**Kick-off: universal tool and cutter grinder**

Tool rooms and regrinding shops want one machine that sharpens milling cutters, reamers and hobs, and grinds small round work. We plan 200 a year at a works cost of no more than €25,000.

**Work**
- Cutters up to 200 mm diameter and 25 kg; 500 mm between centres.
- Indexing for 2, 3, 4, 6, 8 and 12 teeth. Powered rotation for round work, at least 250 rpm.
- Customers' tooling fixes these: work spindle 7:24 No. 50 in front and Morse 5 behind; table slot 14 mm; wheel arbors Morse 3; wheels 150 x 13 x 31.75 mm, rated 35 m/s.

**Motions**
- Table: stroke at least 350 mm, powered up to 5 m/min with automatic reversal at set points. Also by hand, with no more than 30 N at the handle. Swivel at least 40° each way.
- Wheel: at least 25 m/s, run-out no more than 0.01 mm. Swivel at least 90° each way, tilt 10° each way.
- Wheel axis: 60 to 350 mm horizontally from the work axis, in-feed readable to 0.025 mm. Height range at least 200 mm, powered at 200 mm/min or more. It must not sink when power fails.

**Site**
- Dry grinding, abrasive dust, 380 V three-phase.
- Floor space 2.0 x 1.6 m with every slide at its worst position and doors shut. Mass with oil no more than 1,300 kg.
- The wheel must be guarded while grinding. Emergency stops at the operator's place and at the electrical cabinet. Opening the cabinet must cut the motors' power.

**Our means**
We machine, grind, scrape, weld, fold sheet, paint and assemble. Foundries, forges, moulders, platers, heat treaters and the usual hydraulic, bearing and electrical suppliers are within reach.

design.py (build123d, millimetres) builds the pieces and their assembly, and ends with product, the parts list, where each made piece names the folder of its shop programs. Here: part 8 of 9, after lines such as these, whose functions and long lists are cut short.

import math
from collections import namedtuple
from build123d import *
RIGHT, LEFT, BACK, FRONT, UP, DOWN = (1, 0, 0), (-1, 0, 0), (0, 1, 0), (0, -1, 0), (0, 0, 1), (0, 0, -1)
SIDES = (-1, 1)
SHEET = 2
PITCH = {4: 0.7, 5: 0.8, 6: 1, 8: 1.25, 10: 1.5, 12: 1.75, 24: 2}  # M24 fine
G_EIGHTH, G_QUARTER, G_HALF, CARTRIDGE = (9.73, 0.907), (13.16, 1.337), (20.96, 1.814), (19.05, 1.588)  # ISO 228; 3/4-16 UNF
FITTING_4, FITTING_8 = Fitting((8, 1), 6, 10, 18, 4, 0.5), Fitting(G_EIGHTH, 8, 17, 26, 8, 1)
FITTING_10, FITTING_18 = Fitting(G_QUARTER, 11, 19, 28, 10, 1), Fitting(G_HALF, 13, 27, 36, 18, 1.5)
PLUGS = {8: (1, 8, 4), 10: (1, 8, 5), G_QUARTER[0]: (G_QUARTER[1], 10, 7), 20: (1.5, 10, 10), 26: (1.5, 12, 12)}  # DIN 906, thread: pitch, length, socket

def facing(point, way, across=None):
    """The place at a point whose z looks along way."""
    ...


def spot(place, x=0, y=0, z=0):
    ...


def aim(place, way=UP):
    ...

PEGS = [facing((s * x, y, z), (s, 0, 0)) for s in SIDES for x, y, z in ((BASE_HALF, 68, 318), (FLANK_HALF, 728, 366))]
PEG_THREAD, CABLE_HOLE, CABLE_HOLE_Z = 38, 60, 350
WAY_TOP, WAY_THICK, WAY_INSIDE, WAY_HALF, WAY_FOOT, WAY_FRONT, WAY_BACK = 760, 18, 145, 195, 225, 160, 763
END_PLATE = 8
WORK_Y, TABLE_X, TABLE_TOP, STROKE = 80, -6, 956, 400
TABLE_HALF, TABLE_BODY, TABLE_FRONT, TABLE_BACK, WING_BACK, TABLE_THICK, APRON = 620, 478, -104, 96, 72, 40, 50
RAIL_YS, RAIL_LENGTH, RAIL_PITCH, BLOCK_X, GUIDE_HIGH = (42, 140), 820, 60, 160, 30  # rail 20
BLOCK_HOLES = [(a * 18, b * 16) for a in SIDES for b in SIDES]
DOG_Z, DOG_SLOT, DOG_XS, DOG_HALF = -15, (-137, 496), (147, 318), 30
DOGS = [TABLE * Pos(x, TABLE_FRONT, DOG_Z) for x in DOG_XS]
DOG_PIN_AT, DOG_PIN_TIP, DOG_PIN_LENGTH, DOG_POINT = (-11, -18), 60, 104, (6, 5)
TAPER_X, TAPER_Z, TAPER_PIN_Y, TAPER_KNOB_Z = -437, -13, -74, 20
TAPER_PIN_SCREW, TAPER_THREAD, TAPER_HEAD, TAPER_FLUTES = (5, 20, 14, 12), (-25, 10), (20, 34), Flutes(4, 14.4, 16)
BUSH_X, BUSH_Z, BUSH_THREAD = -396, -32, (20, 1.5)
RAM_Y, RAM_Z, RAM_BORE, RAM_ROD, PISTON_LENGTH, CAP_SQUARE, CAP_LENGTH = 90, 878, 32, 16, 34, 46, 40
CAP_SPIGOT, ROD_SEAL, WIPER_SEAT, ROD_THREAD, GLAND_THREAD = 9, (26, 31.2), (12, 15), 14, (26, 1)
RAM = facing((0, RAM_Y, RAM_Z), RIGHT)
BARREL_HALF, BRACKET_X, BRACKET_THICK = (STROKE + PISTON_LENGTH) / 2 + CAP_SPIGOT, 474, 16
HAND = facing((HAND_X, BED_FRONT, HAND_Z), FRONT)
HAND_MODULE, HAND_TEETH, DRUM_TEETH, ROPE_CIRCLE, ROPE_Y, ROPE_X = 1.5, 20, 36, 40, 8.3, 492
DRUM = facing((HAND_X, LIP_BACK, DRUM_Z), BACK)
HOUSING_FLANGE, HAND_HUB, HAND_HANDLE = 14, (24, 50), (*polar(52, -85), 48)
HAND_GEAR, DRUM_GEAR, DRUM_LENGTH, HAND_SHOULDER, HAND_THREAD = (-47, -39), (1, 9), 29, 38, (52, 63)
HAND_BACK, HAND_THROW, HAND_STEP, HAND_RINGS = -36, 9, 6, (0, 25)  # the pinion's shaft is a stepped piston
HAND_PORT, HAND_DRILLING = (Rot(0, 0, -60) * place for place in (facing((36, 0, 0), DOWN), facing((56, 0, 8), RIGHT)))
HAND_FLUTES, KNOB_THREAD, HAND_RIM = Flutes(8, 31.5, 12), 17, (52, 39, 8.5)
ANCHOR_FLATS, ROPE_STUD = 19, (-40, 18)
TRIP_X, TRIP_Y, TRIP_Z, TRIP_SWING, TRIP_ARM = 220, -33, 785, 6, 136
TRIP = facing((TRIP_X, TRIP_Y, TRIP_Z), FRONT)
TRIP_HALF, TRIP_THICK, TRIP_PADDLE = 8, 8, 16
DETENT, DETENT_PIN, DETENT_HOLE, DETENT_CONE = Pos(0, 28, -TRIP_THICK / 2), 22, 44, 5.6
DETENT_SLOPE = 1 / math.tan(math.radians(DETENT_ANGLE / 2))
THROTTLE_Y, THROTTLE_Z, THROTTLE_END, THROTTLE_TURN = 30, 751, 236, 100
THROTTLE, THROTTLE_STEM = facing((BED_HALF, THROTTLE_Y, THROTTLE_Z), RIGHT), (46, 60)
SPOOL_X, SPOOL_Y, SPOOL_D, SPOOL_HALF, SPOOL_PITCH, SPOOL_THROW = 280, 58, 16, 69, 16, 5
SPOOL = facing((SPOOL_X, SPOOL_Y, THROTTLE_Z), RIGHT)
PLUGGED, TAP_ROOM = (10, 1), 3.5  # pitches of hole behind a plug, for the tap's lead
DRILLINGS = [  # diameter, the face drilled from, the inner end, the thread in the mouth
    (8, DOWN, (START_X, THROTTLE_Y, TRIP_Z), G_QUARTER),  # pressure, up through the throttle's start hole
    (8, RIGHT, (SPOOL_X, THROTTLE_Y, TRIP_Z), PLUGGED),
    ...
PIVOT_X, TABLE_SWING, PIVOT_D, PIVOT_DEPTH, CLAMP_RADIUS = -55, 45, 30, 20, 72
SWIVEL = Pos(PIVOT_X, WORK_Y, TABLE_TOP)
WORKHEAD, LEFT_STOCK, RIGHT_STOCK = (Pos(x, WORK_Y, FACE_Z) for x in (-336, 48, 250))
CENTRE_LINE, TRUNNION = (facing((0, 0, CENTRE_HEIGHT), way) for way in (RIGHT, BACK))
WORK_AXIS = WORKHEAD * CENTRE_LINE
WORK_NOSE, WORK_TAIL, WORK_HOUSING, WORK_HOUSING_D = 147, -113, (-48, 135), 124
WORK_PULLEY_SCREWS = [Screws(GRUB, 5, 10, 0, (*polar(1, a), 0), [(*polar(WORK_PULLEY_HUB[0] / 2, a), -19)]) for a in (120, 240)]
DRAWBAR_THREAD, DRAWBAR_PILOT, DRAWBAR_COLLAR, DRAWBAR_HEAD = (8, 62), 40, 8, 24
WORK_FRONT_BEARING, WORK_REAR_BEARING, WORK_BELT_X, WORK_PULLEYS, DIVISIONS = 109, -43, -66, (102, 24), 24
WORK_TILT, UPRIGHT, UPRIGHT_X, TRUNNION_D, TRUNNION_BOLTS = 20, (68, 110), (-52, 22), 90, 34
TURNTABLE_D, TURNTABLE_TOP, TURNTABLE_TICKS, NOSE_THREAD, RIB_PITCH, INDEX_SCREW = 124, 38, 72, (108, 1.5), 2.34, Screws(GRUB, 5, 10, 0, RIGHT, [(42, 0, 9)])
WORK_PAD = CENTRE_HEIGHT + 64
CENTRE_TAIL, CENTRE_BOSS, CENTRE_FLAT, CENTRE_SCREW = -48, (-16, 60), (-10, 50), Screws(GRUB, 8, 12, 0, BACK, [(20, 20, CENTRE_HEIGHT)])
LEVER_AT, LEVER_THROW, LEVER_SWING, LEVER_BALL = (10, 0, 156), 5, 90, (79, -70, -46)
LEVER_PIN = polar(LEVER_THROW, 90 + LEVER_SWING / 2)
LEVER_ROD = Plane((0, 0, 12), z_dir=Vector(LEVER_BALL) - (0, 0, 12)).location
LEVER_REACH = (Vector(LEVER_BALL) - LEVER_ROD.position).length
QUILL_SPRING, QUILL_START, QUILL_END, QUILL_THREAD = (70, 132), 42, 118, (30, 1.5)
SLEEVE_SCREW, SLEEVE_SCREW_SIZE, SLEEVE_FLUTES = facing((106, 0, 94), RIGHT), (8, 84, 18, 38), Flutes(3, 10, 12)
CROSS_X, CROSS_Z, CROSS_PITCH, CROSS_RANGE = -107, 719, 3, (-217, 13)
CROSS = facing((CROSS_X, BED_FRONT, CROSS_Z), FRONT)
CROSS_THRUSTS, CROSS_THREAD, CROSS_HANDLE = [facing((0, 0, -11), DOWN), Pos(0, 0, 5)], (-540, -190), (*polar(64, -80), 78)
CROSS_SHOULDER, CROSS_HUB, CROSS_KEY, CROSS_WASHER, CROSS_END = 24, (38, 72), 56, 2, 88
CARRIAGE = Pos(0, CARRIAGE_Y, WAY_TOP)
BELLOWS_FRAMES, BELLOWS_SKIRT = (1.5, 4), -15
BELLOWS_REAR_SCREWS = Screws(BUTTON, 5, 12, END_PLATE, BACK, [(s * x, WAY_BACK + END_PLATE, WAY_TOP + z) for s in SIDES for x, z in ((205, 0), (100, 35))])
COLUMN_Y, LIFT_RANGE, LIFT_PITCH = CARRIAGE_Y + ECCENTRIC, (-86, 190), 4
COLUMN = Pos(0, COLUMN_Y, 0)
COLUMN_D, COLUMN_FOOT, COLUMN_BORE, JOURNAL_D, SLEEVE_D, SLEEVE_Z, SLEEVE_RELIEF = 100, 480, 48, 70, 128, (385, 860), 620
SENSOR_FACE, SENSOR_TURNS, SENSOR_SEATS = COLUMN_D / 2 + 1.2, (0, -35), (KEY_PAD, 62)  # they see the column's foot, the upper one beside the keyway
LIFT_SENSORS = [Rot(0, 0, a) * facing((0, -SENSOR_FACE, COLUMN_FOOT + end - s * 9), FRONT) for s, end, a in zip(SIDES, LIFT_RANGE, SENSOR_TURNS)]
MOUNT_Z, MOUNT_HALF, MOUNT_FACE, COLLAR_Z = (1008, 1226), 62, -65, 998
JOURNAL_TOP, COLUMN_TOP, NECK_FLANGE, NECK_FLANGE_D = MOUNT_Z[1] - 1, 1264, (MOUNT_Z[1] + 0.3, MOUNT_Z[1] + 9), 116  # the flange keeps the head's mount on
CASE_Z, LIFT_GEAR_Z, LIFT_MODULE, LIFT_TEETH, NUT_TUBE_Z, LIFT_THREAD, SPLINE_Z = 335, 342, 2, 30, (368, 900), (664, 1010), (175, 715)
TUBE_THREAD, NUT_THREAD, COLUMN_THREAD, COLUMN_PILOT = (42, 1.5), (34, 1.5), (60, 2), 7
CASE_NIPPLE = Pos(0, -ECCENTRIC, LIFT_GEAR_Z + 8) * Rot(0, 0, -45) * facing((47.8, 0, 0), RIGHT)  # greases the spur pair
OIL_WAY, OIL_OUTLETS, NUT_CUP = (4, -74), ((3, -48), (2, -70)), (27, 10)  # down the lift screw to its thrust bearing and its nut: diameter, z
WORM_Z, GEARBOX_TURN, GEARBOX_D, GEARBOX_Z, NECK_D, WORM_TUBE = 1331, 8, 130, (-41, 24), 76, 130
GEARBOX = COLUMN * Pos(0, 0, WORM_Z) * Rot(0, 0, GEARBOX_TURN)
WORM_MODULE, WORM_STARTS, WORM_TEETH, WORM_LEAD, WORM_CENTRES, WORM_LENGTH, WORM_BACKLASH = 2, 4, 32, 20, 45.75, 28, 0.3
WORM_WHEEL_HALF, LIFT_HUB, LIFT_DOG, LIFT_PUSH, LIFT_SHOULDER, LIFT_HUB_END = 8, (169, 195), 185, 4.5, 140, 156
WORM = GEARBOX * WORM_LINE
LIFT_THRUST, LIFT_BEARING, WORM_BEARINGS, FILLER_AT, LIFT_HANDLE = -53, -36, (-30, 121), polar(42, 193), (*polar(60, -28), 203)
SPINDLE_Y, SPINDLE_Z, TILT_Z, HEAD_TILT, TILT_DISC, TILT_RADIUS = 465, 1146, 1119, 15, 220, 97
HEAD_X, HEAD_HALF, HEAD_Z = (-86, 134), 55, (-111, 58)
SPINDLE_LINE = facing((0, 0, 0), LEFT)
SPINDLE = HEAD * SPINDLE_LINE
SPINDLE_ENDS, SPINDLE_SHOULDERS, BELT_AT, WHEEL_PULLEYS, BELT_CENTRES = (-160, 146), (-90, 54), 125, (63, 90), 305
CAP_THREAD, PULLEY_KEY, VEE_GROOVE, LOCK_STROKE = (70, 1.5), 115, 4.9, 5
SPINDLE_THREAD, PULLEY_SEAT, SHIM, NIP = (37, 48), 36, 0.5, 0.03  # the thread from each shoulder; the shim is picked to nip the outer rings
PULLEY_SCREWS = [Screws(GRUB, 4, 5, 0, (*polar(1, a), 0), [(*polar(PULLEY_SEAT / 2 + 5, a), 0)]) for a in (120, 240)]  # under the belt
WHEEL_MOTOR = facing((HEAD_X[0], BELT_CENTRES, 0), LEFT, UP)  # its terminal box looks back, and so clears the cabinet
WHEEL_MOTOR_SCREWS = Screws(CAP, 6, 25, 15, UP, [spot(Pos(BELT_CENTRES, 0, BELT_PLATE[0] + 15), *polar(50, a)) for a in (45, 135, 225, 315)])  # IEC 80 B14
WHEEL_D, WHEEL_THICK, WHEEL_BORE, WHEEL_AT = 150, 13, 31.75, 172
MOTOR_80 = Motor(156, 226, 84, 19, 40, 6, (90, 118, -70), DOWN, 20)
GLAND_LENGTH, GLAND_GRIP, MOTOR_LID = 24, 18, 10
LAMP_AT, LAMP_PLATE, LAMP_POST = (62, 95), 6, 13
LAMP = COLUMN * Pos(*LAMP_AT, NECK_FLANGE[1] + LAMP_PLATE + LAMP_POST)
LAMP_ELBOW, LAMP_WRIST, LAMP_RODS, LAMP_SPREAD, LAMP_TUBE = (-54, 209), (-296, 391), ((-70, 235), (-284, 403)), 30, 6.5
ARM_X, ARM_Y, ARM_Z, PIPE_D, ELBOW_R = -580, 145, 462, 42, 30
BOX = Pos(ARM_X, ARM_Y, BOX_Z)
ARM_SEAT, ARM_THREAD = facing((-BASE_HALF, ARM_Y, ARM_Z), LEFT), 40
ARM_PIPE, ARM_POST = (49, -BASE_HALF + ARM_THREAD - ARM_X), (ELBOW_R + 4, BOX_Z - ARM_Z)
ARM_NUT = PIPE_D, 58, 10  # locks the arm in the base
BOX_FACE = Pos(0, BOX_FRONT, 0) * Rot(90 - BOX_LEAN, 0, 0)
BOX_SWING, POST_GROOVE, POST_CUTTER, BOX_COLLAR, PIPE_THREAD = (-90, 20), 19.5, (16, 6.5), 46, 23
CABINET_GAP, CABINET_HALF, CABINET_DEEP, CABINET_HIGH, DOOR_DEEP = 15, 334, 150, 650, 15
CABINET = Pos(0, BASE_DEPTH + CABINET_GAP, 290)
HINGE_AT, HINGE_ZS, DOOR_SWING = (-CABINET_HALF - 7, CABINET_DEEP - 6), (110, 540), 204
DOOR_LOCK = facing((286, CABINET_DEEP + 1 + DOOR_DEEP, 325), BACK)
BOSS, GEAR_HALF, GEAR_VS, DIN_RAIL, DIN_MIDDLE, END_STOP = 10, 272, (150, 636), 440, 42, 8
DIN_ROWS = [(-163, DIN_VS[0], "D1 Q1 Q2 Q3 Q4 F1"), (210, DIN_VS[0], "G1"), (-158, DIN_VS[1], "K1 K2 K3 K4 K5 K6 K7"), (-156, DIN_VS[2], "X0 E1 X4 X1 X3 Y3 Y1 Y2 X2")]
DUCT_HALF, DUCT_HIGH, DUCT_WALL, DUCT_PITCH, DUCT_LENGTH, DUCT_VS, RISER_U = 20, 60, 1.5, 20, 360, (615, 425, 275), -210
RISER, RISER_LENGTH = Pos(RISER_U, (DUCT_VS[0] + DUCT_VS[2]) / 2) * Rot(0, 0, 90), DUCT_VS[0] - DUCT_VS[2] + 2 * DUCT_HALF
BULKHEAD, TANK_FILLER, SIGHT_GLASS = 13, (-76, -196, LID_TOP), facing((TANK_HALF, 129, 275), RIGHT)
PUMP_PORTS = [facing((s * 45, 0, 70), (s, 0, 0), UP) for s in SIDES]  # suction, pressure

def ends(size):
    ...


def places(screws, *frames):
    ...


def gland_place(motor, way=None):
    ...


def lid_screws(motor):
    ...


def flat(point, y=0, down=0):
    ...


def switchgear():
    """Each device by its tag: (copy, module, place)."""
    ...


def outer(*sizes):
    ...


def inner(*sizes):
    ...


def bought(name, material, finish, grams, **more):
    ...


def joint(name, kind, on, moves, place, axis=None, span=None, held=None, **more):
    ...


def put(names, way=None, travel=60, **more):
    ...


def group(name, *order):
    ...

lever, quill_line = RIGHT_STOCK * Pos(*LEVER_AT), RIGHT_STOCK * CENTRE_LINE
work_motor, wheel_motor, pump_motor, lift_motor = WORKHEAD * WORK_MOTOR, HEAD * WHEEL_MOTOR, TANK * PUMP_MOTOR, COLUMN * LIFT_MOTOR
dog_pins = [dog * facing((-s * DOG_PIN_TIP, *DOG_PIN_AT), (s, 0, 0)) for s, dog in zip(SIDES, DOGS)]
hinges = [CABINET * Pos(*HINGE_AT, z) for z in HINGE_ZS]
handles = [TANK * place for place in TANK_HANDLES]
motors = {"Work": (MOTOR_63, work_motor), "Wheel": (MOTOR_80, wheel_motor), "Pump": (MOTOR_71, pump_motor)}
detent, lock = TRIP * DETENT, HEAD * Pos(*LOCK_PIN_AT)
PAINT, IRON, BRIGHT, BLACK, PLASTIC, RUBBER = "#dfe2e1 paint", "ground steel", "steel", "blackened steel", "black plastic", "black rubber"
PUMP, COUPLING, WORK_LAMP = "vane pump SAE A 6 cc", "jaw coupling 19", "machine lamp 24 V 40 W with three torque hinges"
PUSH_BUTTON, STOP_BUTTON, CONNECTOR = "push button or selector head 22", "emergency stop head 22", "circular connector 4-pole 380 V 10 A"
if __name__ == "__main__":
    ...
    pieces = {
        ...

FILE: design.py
        **{name: bought(f"taper screw plug DIN906 {size}", "steel", BLACK, grams) for name, size, grams in (
            ("Valve plug", "M26x1.5", 44), ("Spool plug", "M20x1.5", 21), ("Drilling plug", "M10x1", 3.9), ("Drain plug", "R1/4", 9), ("Housing plug", "M8x1", 2.6))},
        **{name: bought(f"cutting-ring {kind}", "steel", "zinc steel", grams) for name, kind, grams in (
            ("Cylinder pipe fitting", "stud fitting 8L G1/8", 35), ("Relief pipe fitting", "stud fitting 10L G1/4", 48), ("Pump elbow", "elbow fitting 10L G1/4", 80),
            ("Suction elbow", "elbow fitting 18L G1/2", 180), ("Bulkhead fitting", "bulkhead fitting 10L, G1/4 female", 65), ("Throw-out fitting", "stud fitting 4LL M8x1", 11))},
        "Bulkhead nut": bought("bulkhead nut M18x1.5", "steel", "zinc steel", 12),
        "Strainer": bought("suction strainer 125 micron, 20 l/min, for pipe 18", "steel", "zinc steel", 150),
        "Return filter": bought("in-tank return filter 10 micron, 10 l/min, with bypass, for pipe 10", "steel", "zinc steel", 140),
        "Gauge": bought("pressure gauge 40, 0 to 40 bar, G1/8 behind", "steel", "black paint", 70),
        "Sight glass": bought("oil sight glass M27x1.5", "aluminium", "aluminium", 25),
        "Filler cap": bought("filler breather M27x1.5", "PA6", PLASTIC, 25),
        "Relief valve": bought("cartridge relief valve 3/4-16 UNF, 20 bar", "steel", BLACK, 250),
        "Check valve": bought("cartridge check valve 3/4-16 UNF", "steel", BLACK, 65),
        "Hose end": bought("hose fitting G1/4, DN8", "steel", "yellow zinc steel", 90),
        **{f"{name} hose": bought(f"hydraulic hose DN8, {name.lower()} line", "rubber", RUBBER, 220, flexible=True) for name in ("Pressure", "Return", "Drain")},
        "Handle plate": bought("weld-on folding handle 110", "steel", PAINT, 130), "Handle bail": bought("weld-on folding handle 110", "steel", PAINT, 120),
        "Hinge pin half": bought("weld-on hinge 60", "steel", PAINT, 50), "Hinge eye half": bought("weld-on hinge 60", "steel", PAINT, 30),
        "Lock barrel": bought("cam lock 19", "zinc", "chrome", 25), "Lock cam": bought("cam lock 19", "steel", "chrome", 30),
        "Lock ring": bought("ring nut M19x1", "steel", "zinc steel", 8), "Sight glass nut": bought("ring nut M27x1.5", "steel", "zinc steel", 20),
        "Pump socket": bought(CONNECTOR, "zinc", "zinc steel", 45), "Pump plug": bought(CONNECTOR, "PA6", PLASTIC, 60),
        "Arm socket": bought("pipe socket M42x2", "steel", BLACK, 150), "Arm elbow": bought("street elbow M42x2", "cast iron", PAINT, 430),
        "Arm lock nut": bought("slotted lock nut M42x2", "steel", BLACK, 90),
        "Gland": bought("cable gland M16", "PA6", PLASTIC, 8), "Gland nut": bought("gland lock nut M16x1.5", "PA6", PLASTIC, 2),
        "Lamp gland": bought("cable gland M12", "PA6", PLASTIC, 4), "Conduit gland": bought("gland M20 for corrugated conduit 12", "PA6", PLASTIC, 9),
        "Workhead gland": bought("gland M16 for corrugated conduit 9", "PA6", PLASTIC, 5), "Conduit bend": bought("swivel bend 90 degrees M16 for corrugated conduit 9", "PA6", PLASTIC, 9),
        "Cable bush": bought("bell-mouth bush M20", "aluminium", "aluminium", 19), "Cable sleeve": bought("grommet with sleeve for hole 60", "rubber EPDM", RUBBER, 40),
        "Cable clamp": bought("nylon cable clamp 10, M5", "PA6", PLASTIC, 1), "Loop clamp": bought("nylon cable clamp 15, M5", "PA6", PLASTIC, 1.3),
        "Lead clamp": bought("nylon cable clamp 3, M5", "PA6", PLASTIC, 0.5), "Weld boss": bought("tapped weld stud ISO 13918 M5, 10 x 10", "steel", BRIGHT, 5),
        "Earth lock washer": bought("serrated lock washer DIN 6798 A 5.3, drawn flat", "spring steel", "zinc steel", 0.25),
        "Door seal": bought("self-adhesive hollow sealing profile 12 x 16", "rubber EPDM", RUBBER, 160),
        **{f"{name} motor lid": bought(f"terminal box lid {motor.box[0]}", "aluminium", "#e8401c paint" if name == "Work" else PAINT, round(motor.box[0] ** 2 / 60))
           for name, (motor, _) in motors.items()},
        "Device rail": bought("top-hat rail EN 60715 35 x 7.5, 440 long", "steel", "zinc steel", 160),
        **{name: bought(sold_as, "PA6", "light grey plastic", grams) for name, sold_as, grams in (  # each motor breaker is bought in the range of its motor
            ("Main breaker", "circuit breaker 3-pole 400 V 10 A with undervoltage release 24 V DC 0.1 A and its suppressor, finger-safe", 380),
            ("Motor breaker", "motor circuit breaker 3-pole 400 V, overload release set from 0.3 to 4 A", 260), ("Supply breaker", "circuit breaker 2-pole C2 400 V, finger-safe", 220),
            ("Power supply", "rail power supply 380 V to 24 V 5 A 120 W, short-circuit proof, finger-safe", 620), ("Contactor", "contactor 3-pole 400 V 9 A with 1 NO + 1 NC, coil 24 V DC 3 W", 230),
            ("Power terminals", "rail terminal block 4 mm2, 3-way and earth, finger-safe", 42), ("Control terminals", "rail terminal block 4 mm2, 8-way", 70),
            ("Earth block", "rail earth terminal block, 12-way", 90), ("End stop", "screw end clamp for rail 35", 12))},
        **{name: bought(f"{kind} {2 * DUCT_HALF} x {DUCT_HIGH}, {length} long", "PVC", "grey plastic", grams) for name, kind, length, grams in (
            ("Duct", "slotted wiring duct", DUCT_LENGTH, 78), ("Duct lid", "cover for wiring duct", DUCT_LENGTH, 38),
            ("Riser duct", "slotted wiring duct", RISER_LENGTH, 72), ("Riser lid", "cover for wiring duct", RISER_LENGTH, 40))},
        "Button bezel": bought(PUSH_BUTTON, "zinc", "chrome", 25),
        "White button": bought(PUSH_BUTTON, "PC", "white plastic", 4), "Black button": bought(PUSH_BUTTON, "PC", PLASTIC, 5),
        "Selector knob": bought(PUSH_BUTTON, "PC", PLASTIC, 6),
        "Stop collar": bought(STOP_BUTTON, "PA6", "yellow plastic", 20), "Stop mushroom": bought(STOP_BUTTON, "PA6", "#d0203c plastic", 20),
        "Isolator knob": bought("isolator handle 22", "PA6", "#1d8f94 plastic", 25),
        "Contact block": bought("switch contact block with collar 22, 1 NO + 1 NC, 10 A", "PA6", PLASTIC, 35),
        "Pilot block": bought("LED pilot light block with collar 22, 24 V 0.5 W", "PA6", PLASTIC, 25),
        "Isolator": bought("main switch 3-pole 400 V 16 A with collar 22, finger-safe", "PA6", PLASTIC, 110),
        "Lamp shade": bought(WORK_LAMP, "aluminium", "black paint", 160, inside=PAINT),
        **{f"Lamp {name}": bought(WORK_LAMP, material, finish, grams) for name, material, finish, grams in (
            ("foot", "steel", BLACK, 50), ("lower arm", "steel", "chrome", 120), ("elbow", "PA6", PLASTIC, 25), ("upper arm", "steel", "chrome", 110),
            ("wrist", "PA6", PLASTIC, 15), ("holder", "steel", "chrome", 90), ("cap", "PA6", PLASTIC, 15),
            ("bulb", "glass", "white plastic", 30))},
    }

    threads = {
        "Base": inner(24, PITCH[24], (0, -PEG_THREAD - 4), *PEGS) + inner(PIPE_D, 2, (0, -ARM_THREAD), ARM_SEAT),
        "Lifting peg": outer(24, PITCH[24], (-6, -PEG_THREAD)),
        "Arm pipe": outer(PIPE_D, 2, (0, PIPE_THREAD)) + outer(PIPE_D, 2, (-ARM_THREAD - ARM_NUT[2] - 3, 0), Pos(0, 0, ARM_PIPE[1] - ARM_PIPE[0])),
        "Arm lock nut": inner(PIPE_D, 2, (0, ARM_NUT[2])), "Arm socket": inner(PIPE_D, 2, (0, 32)),
        "Arm post": outer(PIPE_D, 2, (0, PIPE_THREAD)), "Collar knob": outer(6, 1, (0, -10)),
        "Arm elbow": inner(PIPE_D, 2, (54, ARM_POST[0])) + outer(PIPE_D, 2, (34, ARM_PIPE[0]), facing((0, 0, 0), RIGHT)),
        "Bed": inner(8, 1.25, (0, -16), DRUM), "Drum stud": outer(8, 1.25, (-2.5, -14)),
        "Piston": inner(12, 1.75, ends(PISTON_LENGTH / 2)),
        "Piston rod": outer(12, 1.75, (-3, -ROD_THREAD - 2), Pos(0, 0, PISTON_LENGTH / 2)) + outer(12, 1.75, (-3, ROD_THREAD), Pos(0, 0, BRACKET_X + BRACKET_THICK)),
        "Cylinder cap": inner(*GLAND_THREAD, (CAP_LENGTH, ROD_SEAL[1] + 2), facing((0, 0, 0), RIGHT)), "Rod gland": outer(*GLAND_THREAD, (CAP_LENGTH - ROD_SEAL[1] - 2, 0)),
        "Hand pinion": outer(12, 1.75, HAND_THREAD), "Handwheel knob": inner(12, 1.75, (0, KNOB_THREAD - 3)),
        "Reversing lever": inner(6, 1, ends(TRIP_THICK / 2), Pos(0, TRIP_ARM, 0)), "Trip handle": outer(6, 1, (8, -5)),
        "Lower table": inner(10, 1.5, (0, 20), *[Pos(s * ROPE_X, ROPE_Y - WORK_Y, -TABLE_THICK) for s in SIDES]) + inner(10, 1.5, (0, 18), facing((TAPER_X, TABLE_FRONT, TAPER_Z), BACK)),
        "Rope anchor": outer(10, 1.5, (3, 15)), "Taper screw": outer(10, 1.5, TAPER_THREAD),
        "Dog": inner(8, 1.25, ends(DOG_HALF), facing((0, *DOG_PIN_AT), RIGHT)), "Dog pin": outer(8, 1.25, (DOG_POINT[1], DOG_PIN_LENGTH - 14)),
        "Taper pin": inner(5, 0.8, (-5, 5), facing((0, 0, TAPER_KNOB_Z), BACK)), "Taper pin screw": outer(5, 0.8, (0, -20)),
        "Workhead housing": inner(*NOSE_THREAD, (0, -10), CENTRE_LINE * Pos(0, 0, WORK_HOUSING[1])), "Nose ring": outer(*NOSE_THREAD, (-2.5, -8.5), Pos(0, 0, WORK_HOUSING[1])),
        "Fixed centre": outer(8, 1.25, (CENTRE_TAIL - 2, CENTRE_TAIL - 10)), "Centre cap": inner(8, 1.25, (0, 11)),
        "Sleeve screw": outer(8, 1.25, (-64, -SLEEVE_SCREW_SIZE[1])),
        "Quill sleeve": outer(*QUILL_THREAD, (QUILL_END, 130), CENTRE_LINE) + inner(8, 1.25, (-70, -95), SLEEVE_SCREW), "Quill cap": inner(*QUILL_THREAD, (0, 12)),
        "Lever rod": outer(6, 1, (LEVER_REACH - 10, LEVER_REACH)), "Lever ball": inner(6, 1, (-10, 2)),

        "Cross screw": outer(22, CROSS_PITCH, CROSS_THREAD) + outer(17, 1, (HOUSING_FLANGE - 1, CROSS_SHOULDER)) + outer(12, 1.75, (CROSS_HUB[1] + 1, CROSS_END)),
        "Cross nut": inner(22, CROSS_PITCH, (-40, 8)), "Cross wheel nut": inner(12, 1.75, (0, 17)),
        "Column drum": [span for sensor, seat in zip(LIFT_SENSORS, SENSOR_SEATS) for span in inner(12, 1, (0, seat - SENSOR_FACE), CARRIAGE.inverse() * COLUMN * sensor)],
        **{name: outer(12, 1, (0, 36)) for name in ("Lift limit switch", "Door switch")}, "Switch nut": inner(12, 1, (0, 4)),
        "Grease nipple": outer(6, 1, (0, -5)), "Work drawbar": outer(24, 3, DRAWBAR_THREAD),
        "Lift screw": outer(20, LIFT_PITCH, LIFT_THREAD, Pos(0, 0, -WORM_Z)) + outer(15, 1, (WORM_WHEEL_HALF, 17)),
        "Lift nut": inner(20, LIFT_PITCH, (-36, NUT_CUP[1])) + outer(*NUT_THREAD, (-3, -36)),
        "Nut tube": outer(*TUBE_THREAD, (0, 14)) + inner(*NUT_THREAD, (0, -40), Pos(0, 0, NUT_TUBE_Z[1] - NUT_TUBE_Z[0])),
        "Lift case": inner(*TUBE_THREAD, (SLEEVE_Z[0], NUT_TUBE_Z[0]), Pos(0, 0, -CASE_Z)),
        "Column": outer(*COLUMN_THREAD, (JOURNAL_TOP + 3, COLUMN_TOP - COLUMN_PILOT)), "Gear housing": inner(*COLUMN_THREAD, (NECK_FLANGE[0], COLUMN_TOP), Pos(0, 0, -WORM_Z)),
        "Gear lid": inner(6, 1, (0, -6), Pos(*FILLER_AT, GEARBOX_Z[1])), "Filler knob": outer(6, 1, (0, -8)),
        "Head body": inner(*CAP_THREAD, (-HEAD_X[1], -122), SPINDLE_LINE),
        "Wheel spindle": [span for s, z in zip(SIDES, SPINDLE_SHOULDERS) for span in outer(40, 1.5, (z + s * SPINDLE_THREAD[1], z + s * SPINDLE_THREAD[0]))],
        "Work spindle": outer(60, 2, (WORK_REAR_BEARING - 16, WORK_REAR_BEARING - 1)),
        "Spindle cap": outer(*CAP_THREAD, (-3, -11)), "Draw nut": inner(12, 1.75, (-6, 8)),
        "Drawbolt": outer(12, 1.75, (60, 88)) + outer(12, 1.75, (-6, 16), Pos(0, 0, SPINDLE_ENDS[0])),
        "Wheel arbor": inner(12, 1.75, (65, 94)) + outer(20, 1, (WHEEL_THICK, 31), Pos(0, 0, WHEEL_AT)),
        "Large lock nut": inner(60, 2, (0, 14)), "Spindle lock nut": inner(40, 1.5, (0, 11)), "Wheel nut": inner(20, 1, (0, 6)),
        "Cross lock nut": inner(17, 1, (0, 9)), "Worm wheel nut": inner(15, 1, (0, 9)), "Table nut": inner(12, 1.75, (-6, -22)), "Dog nut": inner(8, 1.25, (-4, -16)),
        "Table block": inner(5, 0.8, (GUIDE_HIGH, GUIDE_HIGH - 6), *[Pos(*at) for at in BLOCK_HOLES]),
        "Wheel motor": inner(6, 1, (-WHEEL_MOTOR_SCREWS.grip, -WHEEL_MOTOR_SCREWS.length - 3), *places(WHEEL_MOTOR_SCREWS, WHEEL_MOTOR.inverse() * SPINDLE_LINE)) + inner(12, 1.5, (0, -6), gland_place(MOTOR_80, RIGHT)),
        "Star knob": outer(8, 1.25, (0, -30)), "Clamp stud": outer(12, 1.75, (0, -42)), "Index plunger body": outer(12, 1.5, (0, -20)),
        "Table handle": outer(6, 1, (0, -10)), "Cross handle": outer(8, 1.25, (0, -10)), "Lift handle": outer(5, 0.8, (0, -10)),
        "Oiler": outer(6, 1, (0, -6)), "Sight glass": outer(27, 1.5, (0, -9)), "Filler cap": outer(27, 1.5, (0, -10)),
        "Relief valve": outer(*CARTRIDGE, (0, -13)), "Check valve": outer(*CARTRIDGE, (0, -13)), "Hose end": outer(*G_QUARTER, (0, -10)),
        **{name: outer(d, PLUGS[d][0], (0, -PLUGS[d][1])) for name, d in zip(("Housing plug", "Drilling plug", "Drain plug", "Spool plug", "Valve plug"), PLUGS)},
        **{name: outer(*fitting.thread, (0, -fitting.stud)) for fitting, names in (
            (FITTING_4, "Way oil tee, Way oil elbow, Throw-out fitting"), (FITTING_8, "Cylinder pipe fitting, Gauge"), (FITTING_10, "Relief pipe fitting, Pump elbow"), (FITTING_18, "Suction elbow"))
           for name in names.split(", ")},
        "Pump": inner(*G_HALF, (0, -15), PUMP_PORTS[0]) + inner(*G_QUARTER, (0, -13), PUMP_PORTS[1]),
        "Bulkhead fitting": outer(18, 1.5, (0, -BULKHEAD)) + inner(*G_QUARTER, (-BULKHEAD, -1)), "Bulkhead nut": inner(18, 1.5, (0, 6)),
        "Rope stud": outer(5, 0.8, (ROPE_STUD[0] + 18, ROPE_STUD[1])),
        "Bellows rear frame": inner(5, 0.8, (-END_PLATE, -END_PLATE - BELLOWS_FRAMES[1]), *places(BELLOWS_REAR_SCREWS, Pos(0, -WAY_BACK, -WAY_TOP))),
        **{name: outer(d, 1.5, (0, -8)) for name, d in (
            ("Gland", 16), ("Workhead gland", 16), ("Conduit bend", 16), ("Cable bush", BUSH_THREAD[0]), ("Lamp gland", 12), ("Conduit gland", MOTOR_80.thread))},
        "Gland nut": inner(16, 1.5, (0, 5)), "Weld boss": inner(5, 0.8, (0, 1 - BOSS)), "Pump socket": outer(20, 1, (0, -16)),
        "Lock barrel": outer(19, 1, (0, -16)), "Lock ring": inner(19, 1, (0, 4)), "Sight glass nut": inner(27, 1.5, (0, 5)),
        "Lamp foot": outer(10, 1, (0, -LAMP_PLATE), Pos(0, 0, -LAMP_POST)),
        **{name: inner(22, 1, (-SHEET, -15)) for name in ("Contact block", "Pilot block", "Isolator")},
        **{name: outer(22, 1, (-SHEET, -14)) for name in ("Button bezel", "Stop collar", "Isolator knob")},
    }
    for name, (motor, _) in motors.items():
        threads.setdefault(f"{name} motor", []).extend(inner(motor.thread, 1.5, (0, -6), gland_place(motor)) + inner(4, 0.7, (2 - MOTOR_LID, -18), *places(lid_screws(motor))))

    bodies = {
        "frame": "Base",
        "table": "Lower table, Table block*4, Block screw*16, Piston, Piston seal, Piston rod*2, Rod bracket*2, Rod bracket screw*4, Rod nut*2, Rope anchor*2, Rope stud*2, "
                 "Rope nut*4, Taper screw, Taper screw nut, Cable bush*2, Table pivot",
        "rope drum": "Rope drum, Table rope*2, Locking screw*2",
        "pinion spring": "Pinion washer, Pinion spring",
        "table handwheel": "Hand pinion, Large O-ring, Small O-ring, Table handwheel, Table handle, Handwheel key, Handwheel knob",
        "left dog": "Dog, Dog screw, Dog nut, Dog pin screw",
        "left dog pin": "Dog pin",
        "right dog": "Dog-2, Dog screw-2, Dog nut-2, Dog pin screw-2",
        "right dog pin": "Dog pin-2",
        "reversing lever": "Valve rotor, Large O-ring-2, Reversing lever, Lever pin, Trip block, Trip handle",
        "detent": "Detent pin",
        "reversing spool": "Reversing spool",
        "throttle": "Throttle spool, Small O-ring-2, Throttle stop pin, Throttle knob, Throttle knob screw",
        "swivel table": "Swivel table, Swivel bolt*2, Swivel nut*2, Taper pin, Taper pin screw, Oiler",
        "workhead base": "Workhead base, Workhead pivot screw, Pivot spring washer, Table nut*2, Foot screw*2, Jaw*2, Star knob*2",
        "workhead bracket": "Workhead bracket",
        "workhead": "Workhead housing, Workhead tilt screw*2, Tilt washer*2, Nose bearing outer, Tail bearing outer, Index plunger body, Nose ring, Work belt, Work guard, "
                    "Work guard band, Work guard spacer*2, Work guard screw*2, Motor shelf, Shelf screw*2, Work motor, Work motor screw*4, Conduit bend, Work motor lid, Motor lid screw*2",
        "index plunger": "Index plunger",
        "work spindle": "Work spindle, Nose bearing inner, Tail bearing inner, Large lock nut, Index ring, Set screw*3, Work pulley, Work pulley key",
        "drawbar": "Work drawbar",
        "work rotor": "Work motor shaft, Work motor pulley",
        "left tailstock": "Left tailstock, Fixed centre, Centre cap, Centre screw, Table nut-3, Foot screw-3, Jaw-3, Star knob-3",
        "right tailstock": "Right tailstock, Quill sleeve, Quill spring, Quill cap, Sleeve screw, Lever screw, Lever lock nut, Table nut-4, Foot screw-4, Jaw-4, Star knob-4",
        "quill": "Sprung centre",
        "quill lever": "Lever hub, Quill pin, Lever rod, Lever ball",
        "carriage": "Carriage, Way apron, Cover screw*13..16, Keeper*2, Keeper screw*6, Nut bracket, Nut bracket screw*2, Cross nut, Cross nut screw*2, Oiler-3, Drum stop pin, "
                    "Toe clamp*2, Toe screw*2, Flat wiper*2, Vee wiper*2, Flat wiper plate*2, Vee wiper plate*2, Wiper screw*8, Bellows front frame, Bellows front screw*4",
        "cross screw": "Cross screw, Thrust bearing runner*2, Cross lock nut, Cross dial, Cross dial screw, Screw key, Cross handwheel, Cross wheel washer, Cross wheel nut, Cross handle",
        "drum": "Column drum, Swing pin*2, Column key, Housing screw*7..8, Set screw*4..5, Column bellows, Lift case, Lift motor plate, Lift case screw*4, Lift motor, Lift motor screw*4, "
                "Spline bush, Nut tube, Lift nut, Bellows cuff, Bellows clip, Grease nipple*2, Lift limit switch*2, Switch nut*2, Conduit gland-2, "
                "Cable clamp-3, Cable clamp-5, Loop clamp-2, Clamp screw-3, Clamp screw-5, Clamp screw-7",
        "lift rotor": "Lift motor shaft, Lift motor gear",
        "spline nut": "Spline nut, Spline key, Spline gear",
        "column": "Column, Column collar, Bellows cuff-2, Bellows clip-2, Gear housing, Gear housing screw, Thrust bearing seat-3, Lift bearing outer, Gear lid, Gear lid screw*3, Filler knob, Oiler-2, "
                  "Worm bearing outer, Shaft bearing outer, Index collar, Lamp bracket, Lamp screw, Lamp foot",
        "lift screw": "Lift screw, Spline shaft, Spline pin, Thrust bearing runner-3, Lift bearing inner, Screw key-2, Worm wheel, Worm wheel nut",
        "mount": "Head mount, Clamp stud, Clamp lever",
        "worm": "Worm shaft, Worm bearing inner, Shaft bearing inner, Lift wheel pin",
        "lift wheel spring": "Lift wheel washer, Lift wheel spring",
        "lift wheel": "Lift handwheel, Lift handle, Lift dial, Locking screw-3, Set screw-6",
        "spindle lock": "Spindle lock",
        "wheelhead": "Head body, Head tilt screw*2, Tilt washer*3..4, Head tilt nut*2, Tilt pivot, Spindle bearing outer*4, Spindle cap, Wheel belt, Belt plate, Belt plate screw*4, "
                     "Belt guard, Belt guard screw*2, Wheel motor, Wheel motor screw*4, Bearing shim, Bearing cover, Lock spring, Spindle lock screw, "
                     "Conduit gland, Lamp gland, Wheel motor lid, Motor lid screw*3..4",
        "wheel spindle": "Wheel spindle, Spindle bearing inner*4, Spindle lock nut*2, Drawbolt, Wheel arbor, Grinding wheel, Wheel flange, Wheel nut, Spindle pulley, "
                         "Screw key-3, Slinger*2, Draw nut, Locking screw*4..7, Tab washer",
        "wheel rotor": "Wheel motor shaft, Motor pulley",
        "lamp lower arm": "Lamp lower arm",
        "lamp upper arm": "Lamp elbow, Lamp upper arm, Lamp wrist",
        "lamp head": "Lamp holder, Lamp shade, Lamp cap, Lamp bulb",
        "button box": "Box collar, Collar knob, Box shell, Box end*2, Box panel, Panel screw*4, Panel nut*4, Button bezel*11, White button*6, Black button*4, Selector knob, Stop collar, "
                      "Stop mushroom, Contact block*12, Weld boss*7..8, Earth lock washer-4, Earth screw-4, Cable clamp-4, Clamp screw-4",
        "door": "Cabinet door, Hinge eye half*2, Lock barrel, Lock ring, Door seal, Weld boss-6, Earth lock washer-3, Earth screw-3",
        "door lock": "Lock cam",
        "front bail": "Handle bail",
        "rear bail": "Handle bail-2",
        "pump rotor": "Pump motor shaft, Coupling motor hub, Coupling spider, Coupling pump hub, Pump shaft",
    }

    table_range = (-STROKE / 2 - TABLE_X, STROKE / 2 - TABLE_X)
    joints = [
        joint("table", "slide", "frame", "table", RAM, span=table_range, after={"left dog": -220, "right dog": 147, "right dog pin": 24 * 360}),
        joint("rope drum", "hinge", "frame", "rope drum", DRUM),
        joint("table handwheel", "hinge", "frame", "pinion spring", HAND, BACK),
        joint("throw-out", "slide", "pinion spring", "table handwheel", HAND, BACK, (0, HAND_THROW)),
        joint("left dog", "slide", "table", "left dog", DOGS[0], RIGHT, (DOG_SLOT[0] + DOG_HALF - DOG_XS[0], 7), "Dog, Lower table"),
        joint("right dog", "slide", "table", "right dog", DOGS[1], RIGHT, (-20, DOG_SLOT[1] - DOG_HALF - DOG_XS[1]), "Dog-2, Lower table"),
        *[joint(f"{side} dog pin", "screw", f"{side} dog", f"{side} dog pin", place, span=(0, 73 * 360), held=f"Dog pin screw-{k}, Dog pin-{k}", pitch=1.25, comes_out=True)
          for k, side, place in zip((1, 2), ("left", "right"), dog_pins)],
        joint("reversing lever", "hinge", "frame", "reversing lever", TRIP, span=TRIP_SWING, held="Detent pin, Reversing lever", after={"left dog": -20}),
        joint("detent", "slide", "frame", "detent", detent, span=(0, DETENT_SLOPE * (DETENT_CONE - 1) / 2)),
        joint("reversing spool", "slide", "frame", "reversing spool", SPOOL, span=SPOOL_THROW, held="load"),  # pilot oil throws and holds it
        joint("throttle", "hinge", "frame", "throttle", THROTTLE, span=(0, THROTTLE_TURN), held="Small O-ring-2, Valve block"),
        joint("table swivel", "hinge", "table", "swivel table", SWIVEL, span=TABLE_SWING, held="Swivel bolt, Lower table"),
        # Workhead and tailstocks each clamp anywhere along the slot once the others are taken off
        joint("workhead slide", "slide", "swivel table", "workhead base", WORKHEAD, RIGHT, (-210, 222), "Workhead base, Swivel table", comes_out=True),
        joint("workhead swivel", "hinge", "workhead base", "workhead bracket", WORKHEAD, span=180, held="Pivot spring washer, Workhead bracket"),
        joint("workhead tilt", "hinge", "workhead bracket", "workhead", WORK_AXIS, BACK, WORK_TILT, "Workhead tilt screw, Workhead bracket"),
        joint("work spindle", "hinge", "workhead", "work spindle", WORK_AXIS),
        joint("drawbar", "slide", "work spindle", "drawbar", WORK_AXIS * Pos(0, 0, WORK_TAIL), LEFT, (0, DRAWBAR_THREAD[1] - WORK_TAIL + 5), loose=True),
        joint("work motor", "hinge", "workhead", "work rotor", work_motor, RIGHT),
        joint("index plunger", "slide", "workhead", "index plunger", WORKHEAD * Pos(0, 0, WORK_PAD), span=(-6, 0), held="Index plunger body, Index plunger"),
        joint("left tailstock", "slide", "swivel table", "left tailstock", LEFT_STOCK, RIGHT, (-432, 53), "Left tailstock, Swivel table", after={"workhead slide": -210}),
        joint("right tailstock", "slide", "swivel table", "right tailstock", RIGHT_STOCK, RIGHT, (-275, 250), "Right tailstock, Swivel table", comes_out=True, after={"left tailstock": -222}),
        joint("quill lever", "hinge", "right tailstock", "quill lever", lever, span=(-LEVER_SWING, 0)),
        joint("quill", "slide", "right tailstock", "quill", quill_line, span=(0, -2 * LEVER_PIN[0])),
        joint("cross slide", "slide", "frame", "carriage", CARRIAGE, BACK, CROSS_RANGE),
        joint("cross handwheel", "hinge", "frame", "cross screw", CROSS, BACK),
        joint("column swing", "hinge", "carriage", "drum", CARRIAGE, span=(-180, 0), held="Toe clamp, Column drum"),
        joint("lift", "slide", "drum", "column", COLUMN * Pos(0, 0, SLEEVE_Z[1]), span=LIFT_RANGE),
        joint("head swivel", "hinge", "column", "mount", COLUMN * Pos(0, 0, TILT_Z), span=180, held="Head mount, Column"),
        joint("lift screw", "hinge", "column", "lift screw", GEARBOX),
        joint("spline", "slide", "lift screw", "spline nut", COLUMN * Pos(0, 0, NUT_TUBE_Z[0]), DOWN, LIFT_RANGE),
        joint("lift worm", "hinge", "column", "worm", WORM),
        joint("lift handwheel", "hinge", "column", "lift wheel spring", WORM * Pos(0, 0, LIFT_HUB[0])),
        joint("lift clutch", "slide", "lift wheel spring", "lift wheel", WORM * Pos(0, 0, LIFT_HUB_END), span=(-LIFT_PUSH, 0)),  # pushed in, the wheel turns the worm
        joint("lift motor", "hinge", "drum", "lift rotor", lift_motor),
        joint("head tilt", "hinge", "mount", "wheelhead", COLUMN * Pos(0, MOUNT_FACE, TILT_Z), BACK, HEAD_TILT, "Head body, Head mount"),
        joint("wheel spindle", "hinge", "wheelhead", "wheel spindle", SPINDLE),
        joint("wheel motor", "hinge", "wheelhead", "wheel rotor", wheel_motor),
        joint("spindle lock", "slide", "wheelhead", "spindle lock", lock, span=(-LOCK_STROKE, 0)),
        joint("lamp shoulder", "hinge", "column", "lamp lower arm", LAMP, BACK, (-10, 42), "Lamp foot, Lamp lower arm"),
        joint("lamp elbow", "hinge", "lamp lower arm", "lamp upper arm", LAMP * Pos(flat(LAMP_ELBOW)), BACK, (-20, 60), "Lamp lower arm, Lamp elbow"),
        joint("lamp wrist", "hinge", "lamp upper arm", "lamp head", LAMP * Pos(flat(LAMP_WRIST)), BACK, (-10, 60), "Lamp wrist, Lamp holder"),
        joint("button box", "hinge", "frame", "button box", BOX, span=BOX_SWING, held="Collar knob, Arm post"),
        joint("door", "hinge", "frame", "door", hinges[0], span=(0, DOOR_SWING), after={"door lock": 90}, lifts_off=True),
        joint("door lock", "hinge", "door", "door lock", CABINET * DOOR_LOCK, held="Lock barrel, Lock cam"),
        *[joint(name, "hinge", "frame", name, place * facing((0, 4, 8), LEFT), slack=True) for name, place in zip(("front bail", "rear bail"), handles)],
        joint("pump", "hinge", "frame", "pump rotor", pump_motor),
    ]

    worm_out, box_out = aim(WORM), aim(BOX_FACE)
    order = [
        put("Base"), put("Lifting peg*2", LEFT), put("Lifting peg*3..4", RIGHT), put("Name plate", FRONT),
        *[put(names, path=[(0, -300, 0), (-520, 0, 0)]) for names in ("Cable clamp*2, Loop clamp, Earth lock washer", "Clamp screw*2, Clamp screw-6, Earth screw")],
        group("arm", put("Arm pipe"), put("Arm lock nut", RIGHT)), put("@arm", LEFT), put("Arm socket", LEFT), put("Arm elbow", LEFT), put("Arm post", UP), put("Arm pin*2", BACK),
        group("button box", put("Box shell"), put("Panel nut*4", aim(BOX_FACE, DOWN), 10), put("Weld boss*7..8", FRONT), put("Box end", LEFT), put("Box end-2", RIGHT), put("Box collar", DOWN),
              put("Cable clamp-4, Earth lock washer-4", FRONT), put("Clamp screw-4, Earth screw-4", FRONT)),
        put("@button box", UP, 50), put("Collar knob", LEFT),
        group("valve", put("Valve block"), *[put(f"Drilling plug-{k}", way) for k, way in enumerate([way for _, way, _, size in DRILLINGS if size == PLUGGED], 1)],
              put("Reversing spool", LEFT, 170), put("Spool plug", LEFT), group("rotor", put("Valve rotor"), put("Large O-ring-2", FRONT)), put("@rotor", BACK, 140), put("Valve plug", BACK),
              put("Detent spring", FRONT), put("Detent pin", FRONT), put("Reversing lever", FRONT), put("Lever pin", LEFT),
              put("Throw-out fitting", LEFT), put("Cylinder pipe fitting*3..4", BACK), put("Right cylinder pipe", BACK), put("Left cylinder pipe", BACK, 80)),
        *[group(f"cap {k}", put(f"Cylinder cap-{k}"), put(f"Cap seal-{k}", way), put(f"Cylinder pipe fitting-{k}", DOWN)) for k, way in ((1, RIGHT), (2, LEFT))],
        group("cylinder", put("Piston"), put("Piston seal", LEFT), put("Piston rod", LEFT), put("Piston rod-2", RIGHT), put("Cylinder barrel", RIGHT, 750),
              *[put(name, way, 320) for k, way in ((1, LEFT), (2, RIGHT)) for name in (f"@cap {k}", f"Rod seal-{k}", f"Rod gland-{k}", f"Rod wiper-{k}")]),
        group("throttle", put("Throttle spool"), put("Small O-ring-2", RIGHT, 100), put("Throttle stop pin", BACK)),
        group("rope drum", put("Rope drum"), *[put(f"Table rope-{k}", in_place="wound") for k in (1, 2)], put("Locking screw", BACK), put("Locking screw-2", FRONT)),
        group("hand traverse", put("Hand housing"), put("Housing plug", aim(HAND * HAND_DRILLING)), put("Throw-out fitting-2", BACK),
              group("hand pinion", put("Hand pinion"), put("Large O-ring", FRONT, 80), put("Small O-ring", FRONT)), put("@hand pinion", BACK, 110)),
        group("bed", put("Bed"), put("@valve", DOWN, 270), put("Valve screw*4", DOWN, 180), put("@cylinder", UP, 90), put("Cylinder screw*4", UP, 80),
              put("@throttle", RIGHT, 200), put("Throttle flange", RIGHT, 100), put("Throttle screw*3, Oil hole screw", RIGHT), put("Throttle knob", RIGHT),
              put("Throttle knob screw", BACK), put("Chart plate", FRONT), put("@rope drum", UP, 80), put("Drum stud", path=[(0, 45, 0), (0, 0, 60)]),
              put("@hand traverse", FRONT), put("Housing screw*3", FRONT), put("Throw-out tube", in_place="threaded")),
        put("Bed dowel*4", UP), put("Cross bed", UP), put("Bed screw*5..10", UP, 140), put("Way oil tee", LEFT), put("Way oil elbow", RIGHT), put("Way oil feed pipe", FRONT),
        put("@bed", UP, 130), put("Bed screw*4", UP, 260), put("Hole cap*4", UP), put("Lubricator, Lubricator tank", LEFT), put("Lubricator screw*2", BACK, 100),
        group("carriage", put("Carriage"), put("Nut bracket", DOWN), put("Nut bracket screw*2", UP), put("Cross nut", FRONT), put("Cross nut screw*2", FRONT),
              *[put(names, way) for k, way in ((1, FRONT), (2, BACK)) for names in (
                  f"Flat wiper-{k}, Vee wiper-{k}", f"Flat wiper plate-{k}, Vee wiper plate-{k}", f"Wiper screw*{2 * k - 1}..{2 * k}, Wiper screw*{2 * k + 3}..{2 * k + 4}")],
              put("Drum stop pin, Way apron, Oiler-3", UP), put("Cover screw*13..16", UP)),
        put("Cross stop pin", UP), put("@carriage", path=[(0, 0, 20), (0, 30, 0), (0, 0, 150)]),
        put("Way end plate", BACK), put("End plate screw*4", BACK), put("Way oil cross pipe", BACK, 380),
        put("Way bellows, Bellows front frame, Bellows rear frame", UP, 100), put("Bellows front screw*4", UP), put("Bellows rear screw*4", BACK),
        put("Keeper", LEFT), put("Keeper-2", RIGHT), put("Keeper screw*6", UP, 100),
        group("cross feed", put("Cross screw"), put("Thrust bearing seat, Thrust bearing runner", FRONT, 130), put("Cross housing", FRONT, 130),
              put("Thrust bearing seat-2, Thrust bearing runner-2", FRONT, 100), put("Cross lock nut", FRONT, 100)),
        put("@cross feed", FRONT, 560), put("Housing screw*4..6", FRONT), put("Cross dial", FRONT, 100), put("Screw key", RIGHT),
        put("Cross handwheel", FRONT, 80), put("Cross dial screw", DOWN), put("Cross wheel washer", FRONT), put("Cross wheel nut", FRONT), put("Cross handle", FRONT),
        group("lift motor", put("Lift motor plate"), put("Lift motor, Lift motor shaft", DOWN), put("Lift motor screw*4", DOWN), put("Lift motor gear", UP)),
        group("lift drive", put("Lift case"), put("Nut tube", UP), put("Lift nut", UP), put("Spline bush", DOWN, 80),
              group("lift screw", put("Lift screw"), put("Spline shaft", DOWN), put("Spline pin", LEFT)), put("@lift screw", UP, 760),
              group("spline nut", put("Spline nut"), put("Spline key", RIGHT), put("Spline gear", DOWN)),
              put("@spline nut", DOWN, 240), put("@lift motor", DOWN, 200)),
        group("drum", put("Column drum"), put("Swing pin*2", UP), put("@lift drive", DOWN, 980), put("Lift case screw*4", DOWN, 90), put("Column", UP, 880),
              group("bellows", put("Column bellows, Bellows cuff*2"), put("Bellows clip", DOWN), put("Bellows clip-2", UP)),
              put("@bellows", UP, 510), put("Column collar", UP, 360), put("Column key, Lift limit switch", FRONT),
              *[put(name, aim(LIFT_SENSORS[1])) for name in ("Lift limit switch-2", "Switch nut-2")],
              put("Housing screw*7..8, Set screw*4..5, Switch nut, Cable clamp-3, Cable clamp-5", FRONT), put("Clamp screw-3, Clamp screw-5", FRONT), put("Loop clamp-2", LEFT), put("Clamp screw-7", LEFT),
              put("Grease nipple", BACK), put("Grease nipple-2", aim(CASE_NIPPLE)), put("Conduit gland-2", UP)),
        put("@drum", UP, 800), put("Toe clamp*2", UP), put("Toe screw*2", UP),
        group("wheelhead", put("Head body"), put("Wheel spindle", LEFT, 260),
              *[put(f"Spindle bearing outer-{k}, Spindle bearing inner-{k}", way, 110) for k, way in ((1, LEFT), (2, LEFT), (4, RIGHT), (3, RIGHT))],
              put("Tilt pivot", BACK), put("Lock spring", UP), put("Spindle lock", UP), put("Spindle lock screw", LEFT),
              put("Slinger", RIGHT), put("Slinger-2", LEFT, 80), put("Bearing shim", LEFT, 80), put("Bearing cover", LEFT, 80), put("Spindle lock nut", RIGHT),
              put("Spindle lock nut-2", LEFT, 80), put("Screw key-3", BACK, 10), put("Belt plate", LEFT, 80), put("Belt plate screw*4", LEFT),
              put("Wheel motor, Wheel motor shaft", RIGHT), put("Wheel motor screw*4", LEFT), put("Conduit gland", RIGHT, 140), put("Lamp gland", UP),
              put("Spindle pulley, Motor pulley", LEFT), *[put(f"Locking screw-{k}", aim(SPINDLE, screws.way)) for k, screws in enumerate(PULLEY_SCREWS, 6)],
              put("Wheel belt", LEFT), put("Belt guard", LEFT), put("Belt guard screw*2", LEFT), put("Wheel arbor", LEFT, 100), put("Drawbolt", RIGHT, 270),
              put("Draw nut", RIGHT), put("Locking screw*4..5", RIGHT), put("Spindle cap", RIGHT),
              *[put(name, LEFT) for name in ("Grinding wheel", "Wheel flange", "Tab washer", "Wheel nut")]),
        group("mount", put("Head mount"), put("Head tilt nut", DOWN), put("Head tilt nut-2", UP), put("Clamp stud, Clamp lever", FRONT)),
        put("@mount", UP, 360), put("@wheelhead", path=[(0, -25, 0), (0, 0, 400)]), put("Tilt washer*3..4", FRONT, 40),
        put("Head tilt screw*2", FRONT, 40),
        put("Thrust bearing seat-3, Thrust bearing runner-3", UP, 100),
        put("Gear housing", UP, 140), put("Gear housing screw", aim(GEARBOX, LEFT)), put("Lift bearing outer, Lift bearing inner", UP, 80),
        put("Worm bearing outer, Worm bearing inner", worm_out, 170), put("Screw key-2", path=[aim(GEARBOX, (8, 0, 0)), (0, 0, 60)]), put("Worm wheel", UP), put("Worm wheel nut", UP),
        put("Worm shaft", worm_out, 180, lead=math.pi * WORM_MODULE * WORM_STARTS / math.cos(math.radians(WORM_LEAD)), at=spot(WORM)),
        put("Shaft bearing outer, Shaft bearing inner", worm_out, 100), put("Index collar", worm_out, 100), put("Lift wheel pin", UP),
        put("Lift wheel washer", worm_out, 100), put("Lift wheel spring", worm_out),
        group("lift wheel", put("Lift handwheel"), put("Lift dial", aim(WORM, DOWN)), put("Locking screw-3", aim(WORM, RIGHT)), put("Lift handle", worm_out)),
        put("@lift wheel", worm_out, 70), put("Set screw-6", aim(WORM, RIGHT)),
        put("Gear lid", UP), put("Gear lid screw*3, Filler knob, Oiler-2", UP),
        put("Lamp bracket", UP, 30), put("Lamp screw", UP, 30),
        put("Lamp foot, Lamp lower arm, Lamp elbow, Lamp upper arm, Lamp wrist, Lamp holder, Lamp shade, Lamp cap, Lamp bulb", UP),
        put("Pinion washer", FRONT), put("Pinion spring", FRONT), put("Handwheel key", RIGHT), put("Table handwheel", FRONT), put("Handwheel knob", FRONT), put("Table handle", FRONT),
        put("Table rail*2", UP), put("Rail screw*28", UP), put("Table block, Table block-3", LEFT, 320), put("Table block-2, Table block-4", RIGHT, 320),
        group("table", put("Lower table"), put("Swivel bolt*2", DOWN, 100), put("Rope anchor*2", DOWN), put("Table pivot", UP), put("Cable bush-2", BACK),
              group("taper screw", put("Taper screw"), put("Taper screw nut", BACK)), put("@taper screw", FRONT), put("Cable bush", FRONT),
              *[step for k, way, back in ((1, LEFT, RIGHT), (2, RIGHT, LEFT)) for step in (
                  put(f"Rope stud-{k}", way), put(f"Rope nut-{2 * k - 1}", back), put(f"Rope nut-{2 * k}", way))],
              *[put(f"Dog nut-{k}", path=[(DOG_SLOT[0] + 20 - DOG_XS[k - 1], 0, 0), (0, 0, -60)]) for k in (2, 1)]),
        put("@table", UP, 100), put("Block screw*16", UP, 80), put("Rod bracket", LEFT, 170), put("Rod bracket-2", RIGHT, 170), put("Rod bracket screw*4", UP),
        put("Rod nut", LEFT), put("Rod nut-2", RIGHT),
        *[step for k, way in ((1, LEFT), (2, RIGHT)) for step in (
            group(f"dog {k}", put(f"Dog-{k}"), put(f"Dog pin-{k}", way, 100), put(f"Dog pin screw-{k}", DOWN)), put(f"@dog {k}", FRONT))], put("Dog screw*2", FRONT),
        put("Trip block", UP), put("Trip handle", FRONT),
        group("swivel table", put("Swivel table"), put("Taper pin", DOWN), put("Taper pin screw", FRONT), put("Oiler", UP)),
        put("@swivel table", UP), put("Swivel nut*2", UP),
        group("workhead", put("Workhead housing"), put("Tail bearing outer, Tail bearing inner", LEFT),
              group("work spindle", put("Work spindle"), put("Nose bearing outer, Nose bearing inner", LEFT, 260), put("Index ring", LEFT, 140), put("Set screw", BACK)),
              put("@work spindle", RIGHT, 270), put("Nose ring", RIGHT), put("Large lock nut", LEFT, 90), put("Work pulley key", BACK, 20), put("Work pulley", LEFT, 90),
              *[put(f"Set screw-{k}", aim(WORK_AXIS, screws.way)) for k, screws in enumerate(WORK_PULLEY_SCREWS, 2)], put("Index plunger body, Index plunger", UP),
              group("work motor", put("Motor shelf"), put("Work motor, Work motor shaft", UP), put("Work motor pulley", LEFT), put("Conduit bend", RIGHT, 140),
                    *[put(f"Work motor screw-{k}, Work motor screw-{k + 2}", path=[(0, 0, 17), (0, s * 60, 0)]) for k, s in enumerate(SIDES, 1)]),
              put("@work motor", FRONT, 80), put("Shelf screw", LEFT), put("Shelf screw-2", RIGHT), put("Work belt", LEFT), put("Work guard spacer*2", LEFT),
              group("work guard", put("Work guard"), put("Work guard band", RIGHT)), put("@work guard", LEFT, 80), put("Work guard screw*2", LEFT)),
        group("left tailstock", put("Left tailstock"), put("Fixed centre", LEFT, 140), put("Centre cap", LEFT), put("Centre screw", BACK)),
        group("right tailstock", put("Right tailstock"), put("Quill sleeve", LEFT, 200), put("Sprung centre", LEFT, 150),
              group("quill lever", put("Lever hub"), put("Quill pin", DOWN)), put("@quill lever", UP), put("Lever screw", BACK), put("Lever lock nut", BACK),
              put("Quill spring", RIGHT, 80), put("Quill cap", RIGHT), put("Sleeve screw", RIGHT, 100), put("Lever rod", aim(LEVER_ROD)), put("Lever ball", aim(LEVER_ROD))),
        put("Table nut-2", LEFT, 220), put("Table nut", LEFT, 80), put("Table nut-3", RIGHT, 470), put("Table nut-4", RIGHT, 280),
        put("Workhead base", UP), put("@left tailstock", UP), put("@right tailstock", UP), put("Foot screw*4", UP), put("Jaw*4", FRONT), put("Star knob*4", FRONT),
        put("Workhead bracket", UP), put("Pivot spring washer", UP), put("Workhead pivot screw", UP), put("@workhead", FRONT, 200), put("Tilt washer*2", BACK),
        put("Workhead tilt screw*2", BACK), put("Work drawbar", LEFT, 190),
        group("side panel", put("Side panel"), *[put(name, LEFT) for name in ("Weld boss-11", "Earth lock washer-6", "Earth screw-6")],
              put("Button bezel*12..18, White button*7..12, Selector knob-2", RIGHT), put("Stop collar-2, Stop mushroom-2", RIGHT),
              put("Isolator knob", RIGHT), put("Contact block*13..16, Pilot block*4, Isolator", LEFT)),
        group("cabinet", put("Cabinet shell"), put("Panel nut*5..8", LEFT), *[put(names, BACK, 160) for names in ("Weld boss*5, Weld boss-9", "Lead clamp", "Clamp screw-8")],
              put("Cabinet floor", DOWN), put("Switch bracket", UP, CABINET_HIGH),
              put("Cabinet end", UP), put("Hinge pin half*2", LEFT), put("Door switch", BACK), put("Switch nut-3", BACK),
              put("Switch nut-4", path=[(0, -30, 0), (0, 0, 40), (0, 80, 0)]),
              put("Cable sleeve, Workhead gland", FRONT), *[put(names, path=[(0, 30, 0), (30, 0, 0), (0, 140, 0)]) for names in ("Gland nut, Earth lock washer-2", "Earth screw-2")],
              put("Gland-2", DOWN), put("Gland nut-2", path=[(0, 0, 30), (0, 140, 0)])),
        put("Cabinet spacer*4", BACK), put("@cabinet", BACK), put("Cabinet screw*4", BACK, 180),
        group("switchgear", put("Gear plate"), put("Device rail*3, Duct*3", BACK), put("Riser duct", BACK, 80), put("Switchgear screw*17", BACK, 80),
              *[put(name, LEFT, DIN_RAIL) for k, (_, _, tags) in enumerate(DIN_ROWS, 1)
                for name in (f"End stop-{2 * k - 1}", *[switchgear()[tag][0] for tag in tags.split()], f"End stop-{2 * k}")]),
        put("@switchgear", path=[(0, 4, 0), (0, 0, -60), (0, 180, 0)]), put("Gear plate screw*4", BACK, 160), put("@side panel", RIGHT, 80), put("Panel screw*5..8", RIGHT),
        *[put(names, path=[(0, 20, 0), (0, 0, -20), (0, 100, 0)]) for names in ("Duct lid*3", "Riser lid")],
        group("door", put("Cabinet door"), put("Weld boss-6", FRONT), put("Hinge eye half*2", LEFT), put("Lock barrel", BACK), put("Lock ring, Door seal, Earth lock washer-3", FRONT),
              put("Lock cam, Earth screw-3", FRONT)),
        put("@door", path=[(0, 0, 25), (-20, 0, 0), (0, 80, 0)]),
        group("box panel", put("Box panel"), put("Button bezel*11, White button*6, Black button*4, Selector knob", box_out), put("Stop collar, Stop mushroom", box_out),
              put("Contact block*12", aim(BOX_FACE, DOWN))),
        put("@box panel", box_out, 80), put("Panel screw*4", box_out),
        group("socket", put("Socket plate"), *[put(name, LEFT) for name in ("Weld boss-10", "Earth lock washer-5", "Earth screw-5")], put("Pump socket, Pump plug", RIGHT)),
        put("@socket", RIGHT), put("Cover screw*9..12", RIGHT),
        *[group(f"{side} wall", put(f"Tank {side} side"), put(f"Tank nut-{k}", DOWN)) for side, k in (("left", 2), ("right", 5))],
